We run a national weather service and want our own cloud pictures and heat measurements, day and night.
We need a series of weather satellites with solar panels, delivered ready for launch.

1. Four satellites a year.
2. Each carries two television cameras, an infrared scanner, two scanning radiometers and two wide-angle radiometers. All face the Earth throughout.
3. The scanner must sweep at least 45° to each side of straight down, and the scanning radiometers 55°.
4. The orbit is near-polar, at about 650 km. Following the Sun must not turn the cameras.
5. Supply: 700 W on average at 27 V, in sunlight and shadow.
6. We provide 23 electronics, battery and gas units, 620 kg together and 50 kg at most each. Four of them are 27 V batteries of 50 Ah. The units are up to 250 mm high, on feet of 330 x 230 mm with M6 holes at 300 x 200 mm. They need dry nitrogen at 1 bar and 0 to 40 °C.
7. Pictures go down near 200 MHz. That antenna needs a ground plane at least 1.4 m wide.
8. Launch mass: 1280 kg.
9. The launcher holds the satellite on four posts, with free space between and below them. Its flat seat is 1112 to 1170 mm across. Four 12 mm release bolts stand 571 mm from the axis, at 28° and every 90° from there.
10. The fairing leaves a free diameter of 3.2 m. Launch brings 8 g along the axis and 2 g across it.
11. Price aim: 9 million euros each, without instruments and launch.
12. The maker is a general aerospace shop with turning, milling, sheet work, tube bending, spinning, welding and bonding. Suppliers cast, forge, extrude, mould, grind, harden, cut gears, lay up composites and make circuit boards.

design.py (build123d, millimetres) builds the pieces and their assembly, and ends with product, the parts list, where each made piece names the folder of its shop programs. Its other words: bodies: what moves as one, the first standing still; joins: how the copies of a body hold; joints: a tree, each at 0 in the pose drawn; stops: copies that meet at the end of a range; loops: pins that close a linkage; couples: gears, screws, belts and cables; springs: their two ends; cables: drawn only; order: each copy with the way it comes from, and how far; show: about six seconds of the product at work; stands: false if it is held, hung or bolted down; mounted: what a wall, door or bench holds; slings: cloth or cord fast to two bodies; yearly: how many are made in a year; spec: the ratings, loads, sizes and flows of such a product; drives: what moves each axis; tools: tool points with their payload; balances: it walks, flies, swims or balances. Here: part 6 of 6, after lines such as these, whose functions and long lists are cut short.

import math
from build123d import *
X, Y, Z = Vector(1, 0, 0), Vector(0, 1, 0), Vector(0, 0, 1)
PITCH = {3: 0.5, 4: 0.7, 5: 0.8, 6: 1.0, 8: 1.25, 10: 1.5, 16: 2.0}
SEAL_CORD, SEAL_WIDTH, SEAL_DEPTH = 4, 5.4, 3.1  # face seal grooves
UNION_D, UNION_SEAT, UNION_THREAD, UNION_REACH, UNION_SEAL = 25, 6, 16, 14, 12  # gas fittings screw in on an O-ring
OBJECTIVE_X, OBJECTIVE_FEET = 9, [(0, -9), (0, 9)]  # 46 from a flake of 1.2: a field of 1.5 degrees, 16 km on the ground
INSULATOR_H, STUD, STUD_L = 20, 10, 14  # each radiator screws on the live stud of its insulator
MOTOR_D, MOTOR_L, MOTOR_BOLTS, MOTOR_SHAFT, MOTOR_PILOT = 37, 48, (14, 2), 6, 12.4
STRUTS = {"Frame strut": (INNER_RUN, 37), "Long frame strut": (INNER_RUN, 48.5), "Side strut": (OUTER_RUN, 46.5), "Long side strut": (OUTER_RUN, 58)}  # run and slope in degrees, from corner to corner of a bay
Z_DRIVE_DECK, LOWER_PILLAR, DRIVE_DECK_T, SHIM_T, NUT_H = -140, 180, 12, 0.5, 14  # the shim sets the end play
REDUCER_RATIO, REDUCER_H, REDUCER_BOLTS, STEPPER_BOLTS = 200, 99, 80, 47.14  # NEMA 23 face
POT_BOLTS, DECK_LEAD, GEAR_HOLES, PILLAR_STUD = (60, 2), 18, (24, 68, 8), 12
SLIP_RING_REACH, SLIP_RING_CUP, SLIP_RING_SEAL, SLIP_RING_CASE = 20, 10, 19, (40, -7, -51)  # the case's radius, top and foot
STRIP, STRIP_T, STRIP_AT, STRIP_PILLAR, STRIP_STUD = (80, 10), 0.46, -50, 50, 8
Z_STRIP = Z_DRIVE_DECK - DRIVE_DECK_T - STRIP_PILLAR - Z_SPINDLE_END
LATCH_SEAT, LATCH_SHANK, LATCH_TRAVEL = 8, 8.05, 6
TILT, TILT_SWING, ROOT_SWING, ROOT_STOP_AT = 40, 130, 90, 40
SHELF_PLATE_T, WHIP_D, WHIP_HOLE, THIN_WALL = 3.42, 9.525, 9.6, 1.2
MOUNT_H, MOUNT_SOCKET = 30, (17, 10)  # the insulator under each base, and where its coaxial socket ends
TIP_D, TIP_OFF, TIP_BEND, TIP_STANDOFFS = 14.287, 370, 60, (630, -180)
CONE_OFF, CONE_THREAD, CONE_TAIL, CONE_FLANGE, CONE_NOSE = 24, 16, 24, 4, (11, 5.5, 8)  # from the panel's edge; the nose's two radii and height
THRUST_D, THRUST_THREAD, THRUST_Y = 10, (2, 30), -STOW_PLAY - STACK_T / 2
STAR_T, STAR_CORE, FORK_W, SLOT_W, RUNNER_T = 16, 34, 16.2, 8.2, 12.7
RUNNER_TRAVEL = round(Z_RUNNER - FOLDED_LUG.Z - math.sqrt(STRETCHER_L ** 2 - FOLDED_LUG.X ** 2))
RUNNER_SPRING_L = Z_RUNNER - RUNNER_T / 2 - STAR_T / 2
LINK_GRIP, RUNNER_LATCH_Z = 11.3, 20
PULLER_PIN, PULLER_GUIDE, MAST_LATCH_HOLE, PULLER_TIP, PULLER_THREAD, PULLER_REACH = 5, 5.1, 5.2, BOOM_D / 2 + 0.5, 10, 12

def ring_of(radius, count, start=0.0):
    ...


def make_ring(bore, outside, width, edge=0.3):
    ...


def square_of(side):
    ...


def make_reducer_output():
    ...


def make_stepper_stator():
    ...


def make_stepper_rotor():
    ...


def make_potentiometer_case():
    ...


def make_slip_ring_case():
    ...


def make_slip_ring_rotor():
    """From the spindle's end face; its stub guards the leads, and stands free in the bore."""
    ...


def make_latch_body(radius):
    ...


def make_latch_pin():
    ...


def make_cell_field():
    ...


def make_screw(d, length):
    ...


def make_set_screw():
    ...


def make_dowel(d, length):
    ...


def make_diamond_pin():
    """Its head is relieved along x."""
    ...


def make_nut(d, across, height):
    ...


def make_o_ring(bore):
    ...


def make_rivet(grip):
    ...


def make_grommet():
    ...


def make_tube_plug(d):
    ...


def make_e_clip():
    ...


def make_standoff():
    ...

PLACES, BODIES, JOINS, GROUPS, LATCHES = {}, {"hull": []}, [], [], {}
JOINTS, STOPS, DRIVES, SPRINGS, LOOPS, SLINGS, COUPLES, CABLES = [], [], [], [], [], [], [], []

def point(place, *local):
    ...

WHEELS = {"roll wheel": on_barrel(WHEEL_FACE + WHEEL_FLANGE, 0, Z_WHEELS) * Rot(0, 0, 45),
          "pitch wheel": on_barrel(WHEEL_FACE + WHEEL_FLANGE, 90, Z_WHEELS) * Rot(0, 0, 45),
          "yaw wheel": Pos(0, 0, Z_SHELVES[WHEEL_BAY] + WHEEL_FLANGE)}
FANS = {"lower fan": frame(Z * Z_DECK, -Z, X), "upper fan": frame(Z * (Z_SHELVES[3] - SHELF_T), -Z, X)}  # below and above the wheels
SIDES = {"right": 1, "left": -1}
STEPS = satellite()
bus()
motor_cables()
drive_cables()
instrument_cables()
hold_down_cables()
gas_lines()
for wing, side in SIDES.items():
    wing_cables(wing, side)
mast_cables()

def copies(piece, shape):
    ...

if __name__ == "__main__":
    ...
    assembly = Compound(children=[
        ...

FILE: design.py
        *copies("Reducer output", make_reducer_output()),  # Reducer output
        *copies("Stepper stator", make_stepper_stator()),  # Stepper stator
        *copies("Stepper rotor", make_stepper_rotor()),  # Stepper rotor
        *copies("Potentiometer case", make_potentiometer_case()),  # Potentiometer case
        *copies("Potentiometer rotor", make_ring(58.06, 80.6, 21)),  # Potentiometer rotor
        *copies("Slip ring case", make_slip_ring_case()),  # Slip ring case
        *copies("Slip ring rotor", make_slip_ring_rotor()),  # Slip ring rotor
        *copies("Latch body", make_latch_body(5)),  # Latch body
        *copies("Latch pin", make_latch_pin()),  # Latch pin
        *copies("Release latch body", make_latch_body(11)),  # Release latch body
        *copies("Release latch pin", make_latch_pin()),  # Release latch pin
        *copies("Grommet", make_grommet()),  # Grommet
        *copies("Whip plug", make_tube_plug(WHIP_D)),  # Whip plug
        *copies("Tip plug", make_tube_plug(TIP_D)),  # Tip plug
        *copies("Cell field", make_cell_field()),  # Cell field
        *copies("Set screw", make_set_screw()),  # Set screw
        *copies("E-clip", make_e_clip()),  # E-clip
        *copies("Standoff", make_standoff()),  # Standoff
        *copies("Hub rivet", make_rivet(FORK_W)),  # Hub rivet
        *copies("Link rivet", make_rivet(LINK_GRIP)),  # Link rivet
        *copies("Dowel 5x28", make_dowel(5, 28)),  # Dowel 5x28
        *copies("Dowel 6x14", make_dowel(6, 14)),  # Dowel 6x14
        *copies("Dowel 6x60", make_dowel(6, 60)),  # Dowel 6x60
        *copies("Dowel 8x20", make_dowel(8, 20)),  # Dowel 8x20
        *copies("Dowel 8x32", make_dowel(8, 32)),  # Dowel 8x32
        *copies("Dowel 8x55", make_dowel(8, 55)),  # Dowel 8x55
        *copies("Dowel 10x24", make_dowel(10, 24)),  # Dowel 10x24
        *copies("Diamond pin", make_diamond_pin()),  # Diamond pin
        *copies("Nut M5", make_nut(5, 8, 4.7)),  # Nut M5
        *copies("Nut M16", make_nut(16, 24, 14.8)),  # Nut M16
        *copies("O-ring 20", make_o_ring(20)),  # O-ring 20
        *copies("O-ring 30", make_o_ring(30)),  # O-ring 30
        *copies("O-ring 34", make_o_ring(34)),  # O-ring 34
        *copies("O-ring 68", make_o_ring(68)),  # O-ring 68
        *copies("O-ring 94", make_o_ring(94)),  # O-ring 94
        *copies("O-ring 118", make_o_ring(118)),  # O-ring 118
        *copies("O-ring 158", make_o_ring(158)),  # O-ring 158
        *copies("O-ring 278", make_o_ring(278)),  # O-ring 278
        *copies("O-ring 382", make_o_ring(382)),  # O-ring 382
        *copies("O-ring 774", make_o_ring(774)),  # O-ring 774
        *copies("O-ring 792", make_o_ring(792)),  # O-ring 792
        *copies("O-ring 820", make_o_ring(820)),  # O-ring 820
        *copies("O-ring 1090", make_o_ring(1090)),  # O-ring 1090
        *copies("O-ring 1112", make_o_ring(1112)),  # O-ring 1112
        *copies("Screw M3x8", make_screw(3, 8)),  # Screw M3x8
        *copies("Screw M4x8", make_screw(4, 8)),  # Screw M4x8
        *copies("Screw M4x12", make_screw(4, 12)),  # Screw M4x12
        *copies("Screw M5x12", make_screw(5, 12)),  # Screw M5x12
        *copies("Screw M5x20", make_screw(5, 20)),  # Screw M5x20
        *copies("Screw M5x80", make_screw(5, 80)),  # Screw M5x80
        *copies("Screw M6x10", make_screw(6, 10)),  # Screw M6x10
        *copies("Screw M6x12", make_screw(6, 12)),  # Screw M6x12
        *copies("Screw M6x14", make_screw(6, 14)),  # Screw M6x14
        *copies("Screw M6x16", make_screw(6, 16)),  # Screw M6x16
        *copies("Screw M6x20", make_screw(6, 20)),  # Screw M6x20
        *copies("Screw M6x25", make_screw(6, 25)),  # Screw M6x25
        *copies("Screw M6x30", make_screw(6, 30)),  # Screw M6x30
        *copies("Screw M8x16", make_screw(8, 16)),  # Screw M8x16
        *copies("Screw M8x25", make_screw(8, 25)),  # Screw M8x25
        *copies("Screw M8x35", make_screw(8, 35)),  # Screw M8x35
    ])


SHEET, BAR, EXTRUDED, STEEL = "aluminium 5052-H32", "aluminium 6061-T6", "aluminium 6063-T6", "alloy steel 42CrMo4"
HULL_GREEN, WING_GREEN, ORANGE, DARK, BRIGHT, CASE_GREY = "#a9c840 paint", "#86a850 paint", "#f7b91e plastic", "#3a3020 paint", "aluminium", "grey paint"


def made(material, finish, *names, **more):
    return {name: {"folder": name.lower().replace(" ", "_"), "material": material, "finish": finish, **more} for name in names}


def bought(name, grams, finish, material="aluminium", threads=()):
    return {"bought": name, "grams": grams, "finish": finish, "material": material, **({"threads": threads} if threads else {})}


def tapped(d, start, end, pitch=None, male=False):
    return {"male": male, "d": d, "pitch": pitch or PITCH[d], "from": list(start), "to": list(end)}


def pillar_threads(d, length, stud):
    return [tapped(d, Z * 0, Z * stud, male=True), tapped(d, Z * -length, Z * (2.5 * d - length))]


UNION = [tapped(UNION_THREAD, Z * 0, Z * -UNION_REACH, male=True)]
MOTOR_FACE = [tapped(3, p, p - Z * 8) for p in ring_of(*MOTOR_BOLTS)]
WHEEL_MOTOR, SLIP_RINGS = "frameless two-phase motor 100 x 16, 27 V 2.9 A 75 W, 0.07 N m/A, 0.8 ohm", "hermetic slip ring with cap nut M50 x 1.5 and flying leads, 2 x 60 A, 24 signals and 3 coax"
REDUCER_UNIT, PIN_PULLER = "planetary reducer 200 : 1, 16 N m, with spigot 88 and clamp coupling", "pyrotechnic pin puller M10, pin 5, stroke 6, pulls against 1.5 kN across the pin"
VACUUM_MOTOR, CHOPPER_MOTOR = "two-phase stepper gear motor for vacuum, dry-lubricated, 27 V 0.2 A, 0.3 N m, with encoder", "synchronous motor for vacuum, dry-lubricated, 27 V 2 W"
RELEASE_LATCH = "knurled press-in spring plunger with release solenoid 27 V 1 A, hardened tapered pin 5 with MoS2 coat, stroke 6"


def both(**moves):
    """The same moves on both wings."""
    return {f"{wing} {name.replace('_', ' ')}": value for wing in SIDES for name, value in moves.items()}


def latches(pulled):
    return dict.fromkeys(LATCHES, pulled)


def accordion(angle):
    return both(root=angle, fold_1=2 * angle, fold_2=2 * angle, fold_3=2 * angle)


def at_work(angle, sweep):
    """The wings follow the Sun, the wheels hold the hull to the Earth, and the mirrors scan."""
    spinning = {name: 8 * angle for name in (*WHEELS, *FANS, "compensating wheel", "chopper 1", "chopper 2", "chopper 3")}
    return {"wing drive": angle, **spinning, "infrared mirror": 50 * sweep, "radiometer mirror 1": 66 * sweep, "radiometer mirror 2": 66 * sweep}


product = {
    "name": "Meteor weather satellite",
    "yearly": 4,
    "pieces": {
        **made(SHEET, HULL_GREEN, "Bay barrel", "Lower front barrel", "Lower rear barrel", "Upper barrel", "Upper rear barrel", "Transition cone",
               "Top dome", "Camera port"),
        **made(SHEET, BRIGHT, "Neck band", "Cap", "Radiometer plate", "Driver tray", "Driver hood", "Stretcher", "Lifting doubler", "Lower flue", "Upper flue", "Shoe shim"),
        **made(BAR, BRIGHT, "Rim ring", "Neck ring", "Waist ring", "Launcher ring", "Lower mid ring", "Upper mid ring", "Top ring", "Scanner floor",
               "Beacon housing", "Radiometer base", "Radiometer drum", "Radiometer post", "Scan mirror", "Bay leg", "Bay shelf", "Deck", "Deck rib", "Cross rib",
               "Shelf", "Frame post", *STRUTS, "Heat bar", "Wheel plate", "Wheel shell", "Drive turret", "Drive lid", "Drive deck", "Drive flywheel", "Cap plate",
               "Yoke ring", "Yoke arm", "Upper hoop", "Lower hoop", "Arm link", "Hoop brace", "Hoop stay", "Fork plate", "Fork gusset", "Wing post",
               "Boom bracket", "Pivot hub", "Root stop plate", "Tilt stop plate", "Vee rod", "Crown rod", "Tip rod", "Tip standoff", "Boom",
               "Boom knuckle", "Runner star", "Runner sleeve", "Mast collar", "Vee base", "Crown base", "Wing rest", "Rest finger", "Boom seat", "Boom leg",
               "Puller boss"),
        **made(BAR, HULL_GREEN, "Large port", "Medium port", "Small port", "Lifting boss", "Connector boss", "Union boss", "Jet boss", "Horn stalk",
               "Scanner pot", "Bottom cover", "Port lid", "Hatch lid", "Guard rail", "Rail pad"),
        **made(BAR, "black paint", "Wing cradle", "Cradle stay", "Wing shoe"),
        **made(BAR, "white paint", "Rim antenna"),
        **made(SHEET, "black paint", "Scanner bridge", "Scanner grille", "Chopper"),
        **made("FR4", "green plastic", "Driver board"),
        **made(STEEL, "steel", "Flywheel", "Wheel shaft", "Drive spindle", "Drive gear", "Drive pinion", "Spindle sleeve", "Kingpin", "Trunnion pin"),
        **made(BAR, WING_GREEN, "Left root block", "Right root block", "Hub plate", "Root rail", "Rail stud", "Antenna shelf"),
        **made("phosphor bronze", "bronze", "Pivot bush"),
        **made("spring steel", "blackened steel", "Right hand spring", "Left hand spring", "Fold spring", "Runner spring"),
        **made(EXTRUDED, WING_GREEN, "Side rail", "End rail", "Light rib", "Vee brace", "Snubber"),
        **made(EXTRUDED, WING_GREEN, "Spine", "Main rib", inside="black paint"),
        **made(SHEET, WING_GREEN, "Panel skin", "Root lattice", "Middle lattice", "Outer lattice", "Inner leaf", "Outer leaf",
               "Stow lug", "Stow bracket", "Stack plate", "Edge strap"),
        **made("stainless steel 303", "stainless steel", "Hinge pin"),
        **made("stainless spring steel 301", "stainless steel", "Torque strip", flexible=True),
        **made("phenolic laminate", "#3a3020 plastic", "Stem plug", "Spring arbor"),
        **made(BAR, DARK, "Umbrella hub", "Umbrella rib", "Stem", "Stem choke", "Earthing boss"),
        **made("fabric", ORANGE, "Gore"),
        "Battery": bought("sealed nickel-cadmium battery 27 V 50 Ah with 15 A fuse, isolating relay and thermal switch", 50000, CASE_GREY, "steel"),
        "Gas bottle": bought("nitrogen bottle 6 l 200 bar with fill port and regulator", 15000, "steel", "steel"),
        "Gyro unit": bought("gyro unit 27 V 40 W", 26000, "black paint"),
        "Magnetic torquer": bought("magnetic torquer rod 27 V 8 W", 8500, "copper", "steel"),
        "Tape recorder": bought("video tape recorder 27 V 60 W", 27000, CASE_GREY),
        "Rotary converter": bought("rotary converter 27 V to 40 V 500 Hz 300 W", 42000, "black paint", "steel"),
        "Valve unit": bought("gas valve unit 27 V 20 W with make-up regulator for 1 bar", 14000, CASE_GREY),
        "Rate sensor": bought("rate sensor unit 27 V 20 W", 15000, CASE_GREY),
        "Charge regulator": bought("charge regulator 27 V 60 A", 24000, CASE_GREY),
        "Television commutator": bought("television commutator 27 V 15 W", 18000, CASE_GREY),
        "Relay unit": bought("relay and contactor unit 27 V 60 A with fuses", 26000, CASE_GREY),
        "Attitude computer": bought("attitude control unit 27 V 40 W", 24000, CASE_GREY),
        "Programme timer": bought("programme timer 27 V 10 W", 17000, CASE_GREY),
        "Camera electronics": bought("camera electronics 27 V 50 W", 24000, CASE_GREY),
        "Radiometer electronics": bought("radiometer electronics with chopper supply 27 V 36 W", 22000, CASE_GREY),
        "Picture transmitter": bought("picture transmitter 27 V 90 W", 22000, "black paint"),
        "Command radio": bought("command receiver 27 V 15 W", 20000, "black paint"),
        "Telemetry radio": bought("telemetry transmitter 27 V 30 W", 20000, "black paint"),
        "Orbit radio": bought("orbit-measuring transponder 27 V 25 W", 19000, "black paint"),
        "Fan housing": bought("fan motor 27 V 25 W with duct and impeller", 3000, CASE_GREY),
        "Fan impeller": bought("fan motor 27 V 25 W with duct and impeller", 700, "black paint"),
        "Camera": bought("vidicon camera with lens 27 V 20 W", 14000, "black paint"),
        "Window rubber": bought("glazing rubber for a window of 256", 32, "black rubber", "silicone"),
        "Camera window": bought("optical window 256 x 16", 2060, "#6b6552 plastic", "glass"),
        "Scanner rubber": bought("glazing rubber for a window of 240", 34, "black rubber", "silicone"),
        "Scanner window": bought("germanium window 240 x 10", 2410, "black paint", "glass"),
        "Radiometer window": bought("infrared crystal tube 76 x 68.5", 200, "clear", "glass"),
        "Wide radiometer": bought("wide-angle radiometer with dome", 900, BRIGHT),
        "Radiometer dome": bought("wide-angle radiometer with dome", 30, "black paint", "glass"),
        "Earth sensor": bought("infrared horizon sensor 27 V 10 W", 7500, DARK),
        "Sight tube": bought("infrared horizon sensor 27 V 10 W", 300, "chrome"),
        "Magnetometer": bought("fluxgate magnetometer", 400, HULL_GREEN),
        "Sun sensor": bought("sun sensor 27 V 2 W", 1300, BRIGHT),
        "Beacon antenna": bought("transponder antenna 50 ohm with radome", 500, "black paint"),
        "Bolometer": bought("thermistor bolometer", 30, "steel", "steel"),
        "Scanner objective": bought("germanium objective 38, focal length 46, with filter 8 to 12 um, on its foot", 110, "black paint", threads=[tapped(4, (*foot, 0), (*foot, 12)) for foot in OBJECTIVE_FEET]),
        "Radiometer lens": bought("infrared lens 34, focal length 24, with band filter, in its ring", 30, "black paint", "glass"),
        "Antenna feedthrough": bought("hermetic ceramic antenna feedthrough M16, 50 ohm, with stud M10", 110, "white plastic", "steel", [*UNION, tapped(STUD, Z * INSULATOR_H, Z * (INSULATOR_H + STUD_L), male=True)]),
        "Antenna mount": bought("ceramic antenna insulator with coaxial socket, 50 ohm, and stud M10", 50, "white plastic", "steel", [tapped(STUD, Z * MOUNT_H, Z * (MOUNT_H + STUD_L), male=True)]),
        "Junction plug": bought("keyed multipole connector with power and coaxial contacts, socket and plug", 260, CASE_GREY),
        "Feedthrough": bought("hermetic feedthrough connector, 14 pins", 25, "steel", "steel"),
        "Hull connector": bought("hermetic hull connector, 19 pins", 250, DARK, "steel"),
        "Gas jet": bought("cold gas jet with solenoid valve 27 V", 150, DARK, "steel", UNION),
        "Yaw jet": bought("flanged cold gas jet with solenoid valve 27 V and elbow nozzle", 210, DARK, "steel"),
        "Relief valve": bought("relief valve M16, opens at 1.2 bar", 140, "steel", "steel", UNION),
        "Pipe union": bought("pipe union M16 for tube 6", 90, "steel", "steel", UNION),
        "Fill valve": bought("gas fill valve with filter, and a second outlet behind a regulator for 1 bar", 1100, BRIGHT, "steel", UNION),
        "Wing plug": bought("keyed round connector with power and coaxial contacts, socket on a tube saddle and plug", 420, BRIGHT),
        "Separation nut": bought("pyrotechnic separation nut M8, 15 kN, with cup", 380, "steel", "steel"),
        "Hold-down cone": bought("hold-down cone M16 with bolt M8 and bolt catcher", 55, "steel", "steel", [tapped(CONE_THREAD, Z * 0, Z * -CONE_TAIL, male=True)]),
        "Thrust screw": bought("self-locking thrust screw M10 with a pad on disc springs, 750 N", 50, "steel", "steel", [tapped(THRUST_D, *(Z * z for z in THRUST_THREAD), male=True)]),
        "Wide washer": bought("large washer ISO 7093, 8.4 x 24 x 2", 6, "steel", "steel"),
        "Pivot damper case": bought("hollow-shaft rotary damper, bore 34, 30 N m s", 130, "steel", "steel"),
        "Pivot damper rotor": bought("hollow-shaft rotary damper, bore 34, 30 N m s", 30, "steel", "steel"),
        "Fold damper case": bought("rotary hinge damper, bore 8, 5 N m s", 45, "steel", "steel"),
        "Fold damper rotor": bought("rotary hinge damper, bore 8, 5 N m s", 45, "steel", "steel"),
        "Dashpot case": bought("hydraulic dashpot 10, stroke 90, 20 N s/mm, ends M5", 70, "steel", "steel", [tapped(5, Z * 0, Z * (-STAR_T - 7), male=True)]),
        "Dashpot rod": bought("hydraulic dashpot 10, stroke 90, 20 N s/mm, ends M5", 20, "steel", "steel", [tapped(5, Z * RUNNER_SPRING_L, Z * (RUNNER_SPRING_L + 10), male=True)]),
        "Scan motor": bought("gear motor 27 V 3 W with encoder", 190, "steel", "steel", MOTOR_FACE),
        "Scan motor shaft": bought("gear motor 27 V 3 W with encoder", 10, "steel", "steel"),
        "Radiometer motor": bought(VACUUM_MOTOR, 230, "steel", "steel", MOTOR_FACE),
        "Radiometer motor shaft": bought(VACUUM_MOTOR, 10, "steel", "steel"),
        "Chopper motor": bought(CHOPPER_MOTOR, 45, "steel", "steel"),
        "Chopper motor shaft": bought(CHOPPER_MOTOR, 1.3, "steel", "steel"),
        "Wheel motor stator": bought(WHEEL_MOTOR, 620, "copper", "steel"),
        "Wheel motor rotor": bought(WHEEL_MOTOR, 200, "steel", "steel"),
        "Resolver stator": bought("frameless resolver 100 x 16", 560, "copper", "steel"),
        "Resolver rotor": bought("frameless resolver 100 x 16", 200, "steel", "steel"),
        "Wheel bearing inner": {"bought": "BEARING 6204"},
        "Wheel bearing outer": {"bought": "BEARING 6204"},
        "Wave spring": bought("wave spring washer for a bearing of 47", 3, "steel", "spring steel"),
        "Upper bearing inner": bought("ball bearing 6012, 60 x 95 x 18", 150, "steel", "steel"),
        "Upper bearing outer": bought("ball bearing 6012, 60 x 95 x 18", 270, "steel", "steel"),
        "Lower bearing inner": bought("ball bearing 6010, 50 x 80 x 16", 90, "steel", "steel"),
        "Lower bearing outer": bought("ball bearing 6010, 50 x 80 x 16", 170, "steel", "steel"),
        "Spindle seal": bought("rotary vacuum seal 68 x 85 x 10, spring-energised PTFE lip in an FKM case, 10 bar", 45, "black rubber", "rubber FKM"),
        "Key": bought("parallel key DIN 6885 16 x 10, cut to 24", 26, "steel", "steel"),
        "Lock nut": bought("self-locking shaft nut M50 x 1.5", 180, "steel", "steel", [tapped(50, Z * 0, Z * NUT_H, 1.5)]),
        "Bearing shim": bought("laminated shim 70 x 80, peeled to size", 5, "steel", "steel"),
        "Lower pillar": bought("hexagon pillar M8 x 180, male and female", 240, "steel", "steel", pillar_threads(8, LOWER_PILLAR, PILLAR_STUD)),
        "Strip pillar": bought("hexagon pillar M4 x 50, male and female", 16, "steel", "steel", pillar_threads(4, STRIP_PILLAR, STRIP_STUD)),
        "Reducer case": bought(REDUCER_UNIT, 2200, CASE_GREY, "steel", [tapped(5, p, p + Z * 10) for p in square_of(STEPPER_BOLTS)]),
        "Reducer input": bought(REDUCER_UNIT, 60, "steel", "steel"),
        "Reducer output": bought(REDUCER_UNIT, 135, "steel", "steel"),
        "Stepper stator": bought("stepper motor NEMA 23, 27 V 0.3 A, 0.1 N m", 680, "black paint", "steel"),
        "Stepper rotor": bought("stepper motor NEMA 23, 27 V 0.3 A, 0.1 N m", 17, "steel", "steel"),
        "Potentiometer case": bought("hollow-shaft potentiometer 5 k", 300, "black paint"),
        "Potentiometer rotor": bought("hollow-shaft potentiometer 5 k", 120, "brass"),
        "Slip ring case": bought(SLIP_RINGS, 600, CASE_GREY, threads=[tapped(4, (0, STRIP_AT, Z_STRIP), (0, STRIP_AT, SLIP_RING_CASE[1]))]),
        "Slip ring rotor": bought(SLIP_RINGS, 600, "brass", "steel", [tapped(50, Z * 0, Z * SLIP_RING_CUP, 1.5)]),
        "Latch body": bought("knurled press-in spring plunger, hardened tapered pin 5, stroke 6", 8, "steel", "steel"),
        "Latch pin": bought("knurled press-in spring plunger, hardened tapered pin 5, stroke 6", 7, "steel", "steel"),
        "Release latch body": bought(RELEASE_LATCH, 45, "steel", "steel"),
        "Release latch pin": bought(RELEASE_LATCH, 7, "steel", "steel"),
        "Pin puller body": bought(PIN_PULLER, 70, "steel", "steel", [tapped(PULLER_THREAD, Z * 0, Z * -PULLER_REACH, male=True)]),
        "Pin puller pin": bought(PIN_PULLER, 6, "steel", "steel"),
        "Gap filler": bought("thermal gap filler 3 W/mK, cured in place", 10, "light grey plastic", "silicone"),
        "Grommet": bought("cable grommet for a hole of 8", 0.2, "black rubber", "silicone"),
        "Whip plug": bought("end plug for a tube of 9.5", 0.6, "light grey plastic", "nylon"),
        "Tip plug": bought("end plug for a tube of 14.3", 1.4, "light grey plastic", "nylon"),
        "Cell field": bought("silicon cell field with cover glass and lead bushes, 27 V 190 W", 5200, "#151a30 plastic", "glass"),
        "Diamond pin": bought("diamond locating pin 10 x 24", 12, "steel", "steel"),
        "Set screw": {"bought": "ISO4026 M4x16"},
        "E-clip": {"bought": "DIN6799 6"},
        "Standoff": {"bought": "STANDOFF M3x10"},
        "Hub rivet": {"bought": f"RIVET 4x{FORK_W}"},
        "Link rivet": {"bought": f"RIVET 4x{LINK_GRIP:.1f}"},
        **{name: {"bought": "ISO4762 " + name[6:]} for name in PLACES if name.startswith("Screw M")},
        **{name: {"bought": "ISO4032 " + name[4:]} for name in PLACES if name.startswith("Nut M")},
        **{name: {"bought": "ISO2338 " + name[6:]} for name in PLACES if name.startswith("Dowel")},
        **{name: {"bought": f"ORING {name[7:]}x{SEAL_CORD}"} for name in PLACES if name.startswith("O-ring")},
    },
    "bodies": BODIES,
    "joins": JOINS,
    "joints": JOINTS,
    "stops": STOPS,
    "loops": LOOPS,
    "couples": COUPLES,
    "drives": DRIVES,
    "springs": SPRINGS,
    "slings": SLINGS,
    "tools": [{"on": f"Tip rod-{n}", "at": list(point(place, TIP_OFF, 0, 0)), "payload_kg": 0} for n, place in enumerate(PLACES.get("Tip rod", []), 1)],
    # 27 V bus, 60 A on 10 mm2: eight cell fields (1500 W) feed the charge regulator through the slip ring; four batteries (200 Ah) buffer it,
    #   fused at 15 A each. The bus runs through all units, with its own return, and each taps it through a fuse of its own; the hull carries no current.
    # 27 V drive rail, 2 x 10 A: from the relay unit's contactor to both driver boards. The safety plug on hull connector 1 opens it, the firing circuit
    #   and the batteries' isolating relays; a ground command opens the contactor. The plug is pulled before launch
    # 40 V 500 Hz, 7 A: from the rotary converter to the gyros, in the bus cable.
    # Both driver boards have two bridges on each plug: of 3.3 A on J2 and J3, of 2.4 A on J4 and J5. A wheel draws 2.8 A at most from the rail.
    # Driver board 1: roll and pitch wheel; stepper on J4; both fans, and the infrared mirror, on J5.
    # Driver board 2: yaw and compensating wheel; the two phases of radiometer 1's stepper on J4, and of radiometer 2's on J5. No motor outside the hull has brushes or grease.
    # Radiometer electronics: the bolometers, the three choppers, which it runs in step with its amplifiers, and the three mirrors' encoders.
    # Attitude computer: the resolvers, by which it commutates the wheels, the potentiometer and the torquers on its service sockets;
    #   gyros, rate, Earth and Sun sensors and magnetometer on the signal bus.
    # Valve unit: the jets' solenoids, each on its own lead. Relay unit: the separation nuts and, through the slip ring, the release latches, the pin puller and the Sun sensor. No axis has a brake.
    # Coax: right wing and one rim antenna to the command radio, left wing and the other to the telemetry radio.
    # Nitrogen: the fill valve charges both bottles, and through its regulator and outer pipe the hulls; the bottles feed the valve unit, and that
    #   the ring of jets and the hulls' make-up. The relief valve guards the hulls.
    # Heat, 700 W: each fan blows up its flue, and the gas comes back down along the skin and through the four ducts, past every shelf.
    "cables": CABLES,
    "order": GROUPS + STEPS,
    # In orbit the separation nuts free roots, folds and boom. Once the folds have latched, the release latches let the wings tilt and the boom swing out,
    # each to its catch, and last the pin puller lets the umbrella open.
    "show": [{"move": latches(LATCH_TRAVEL), "seconds": 0.2},
             {"move": {**both(tilt=-TILT), "runner": -RUNNER_TRAVEL}, "seconds": 0.6},
             {"move": {**accordion(ROOT_SWING), "boom": -45, "runner latch": -LATCH_TRAVEL}, "seconds": 1},
             {"move": {**accordion(0), "boom": 0, "runner latch": 0}, "seconds": 1.4},
             {"move": {**both(tilt=0), "runner": 0}, "seconds": 0.8},
             {"move": latches(0), "seconds": 0.2},
             {"move": at_work(90, 1), "seconds": 1.2, "steady": True},
             {"move": at_work(180, -1), "seconds": 1.2, "steady": True}],
    "stands": False,
    "balances": True,
    "mounted": ["Launcher ring-1"],
    "spec": {"grams": 1280000, "volts": 27, "watts": 700, "loads": [{"in": copy, "bar": 1} for copy in ("Bay barrel-1", "Transition cone-1", "Top dome-1")]},
}
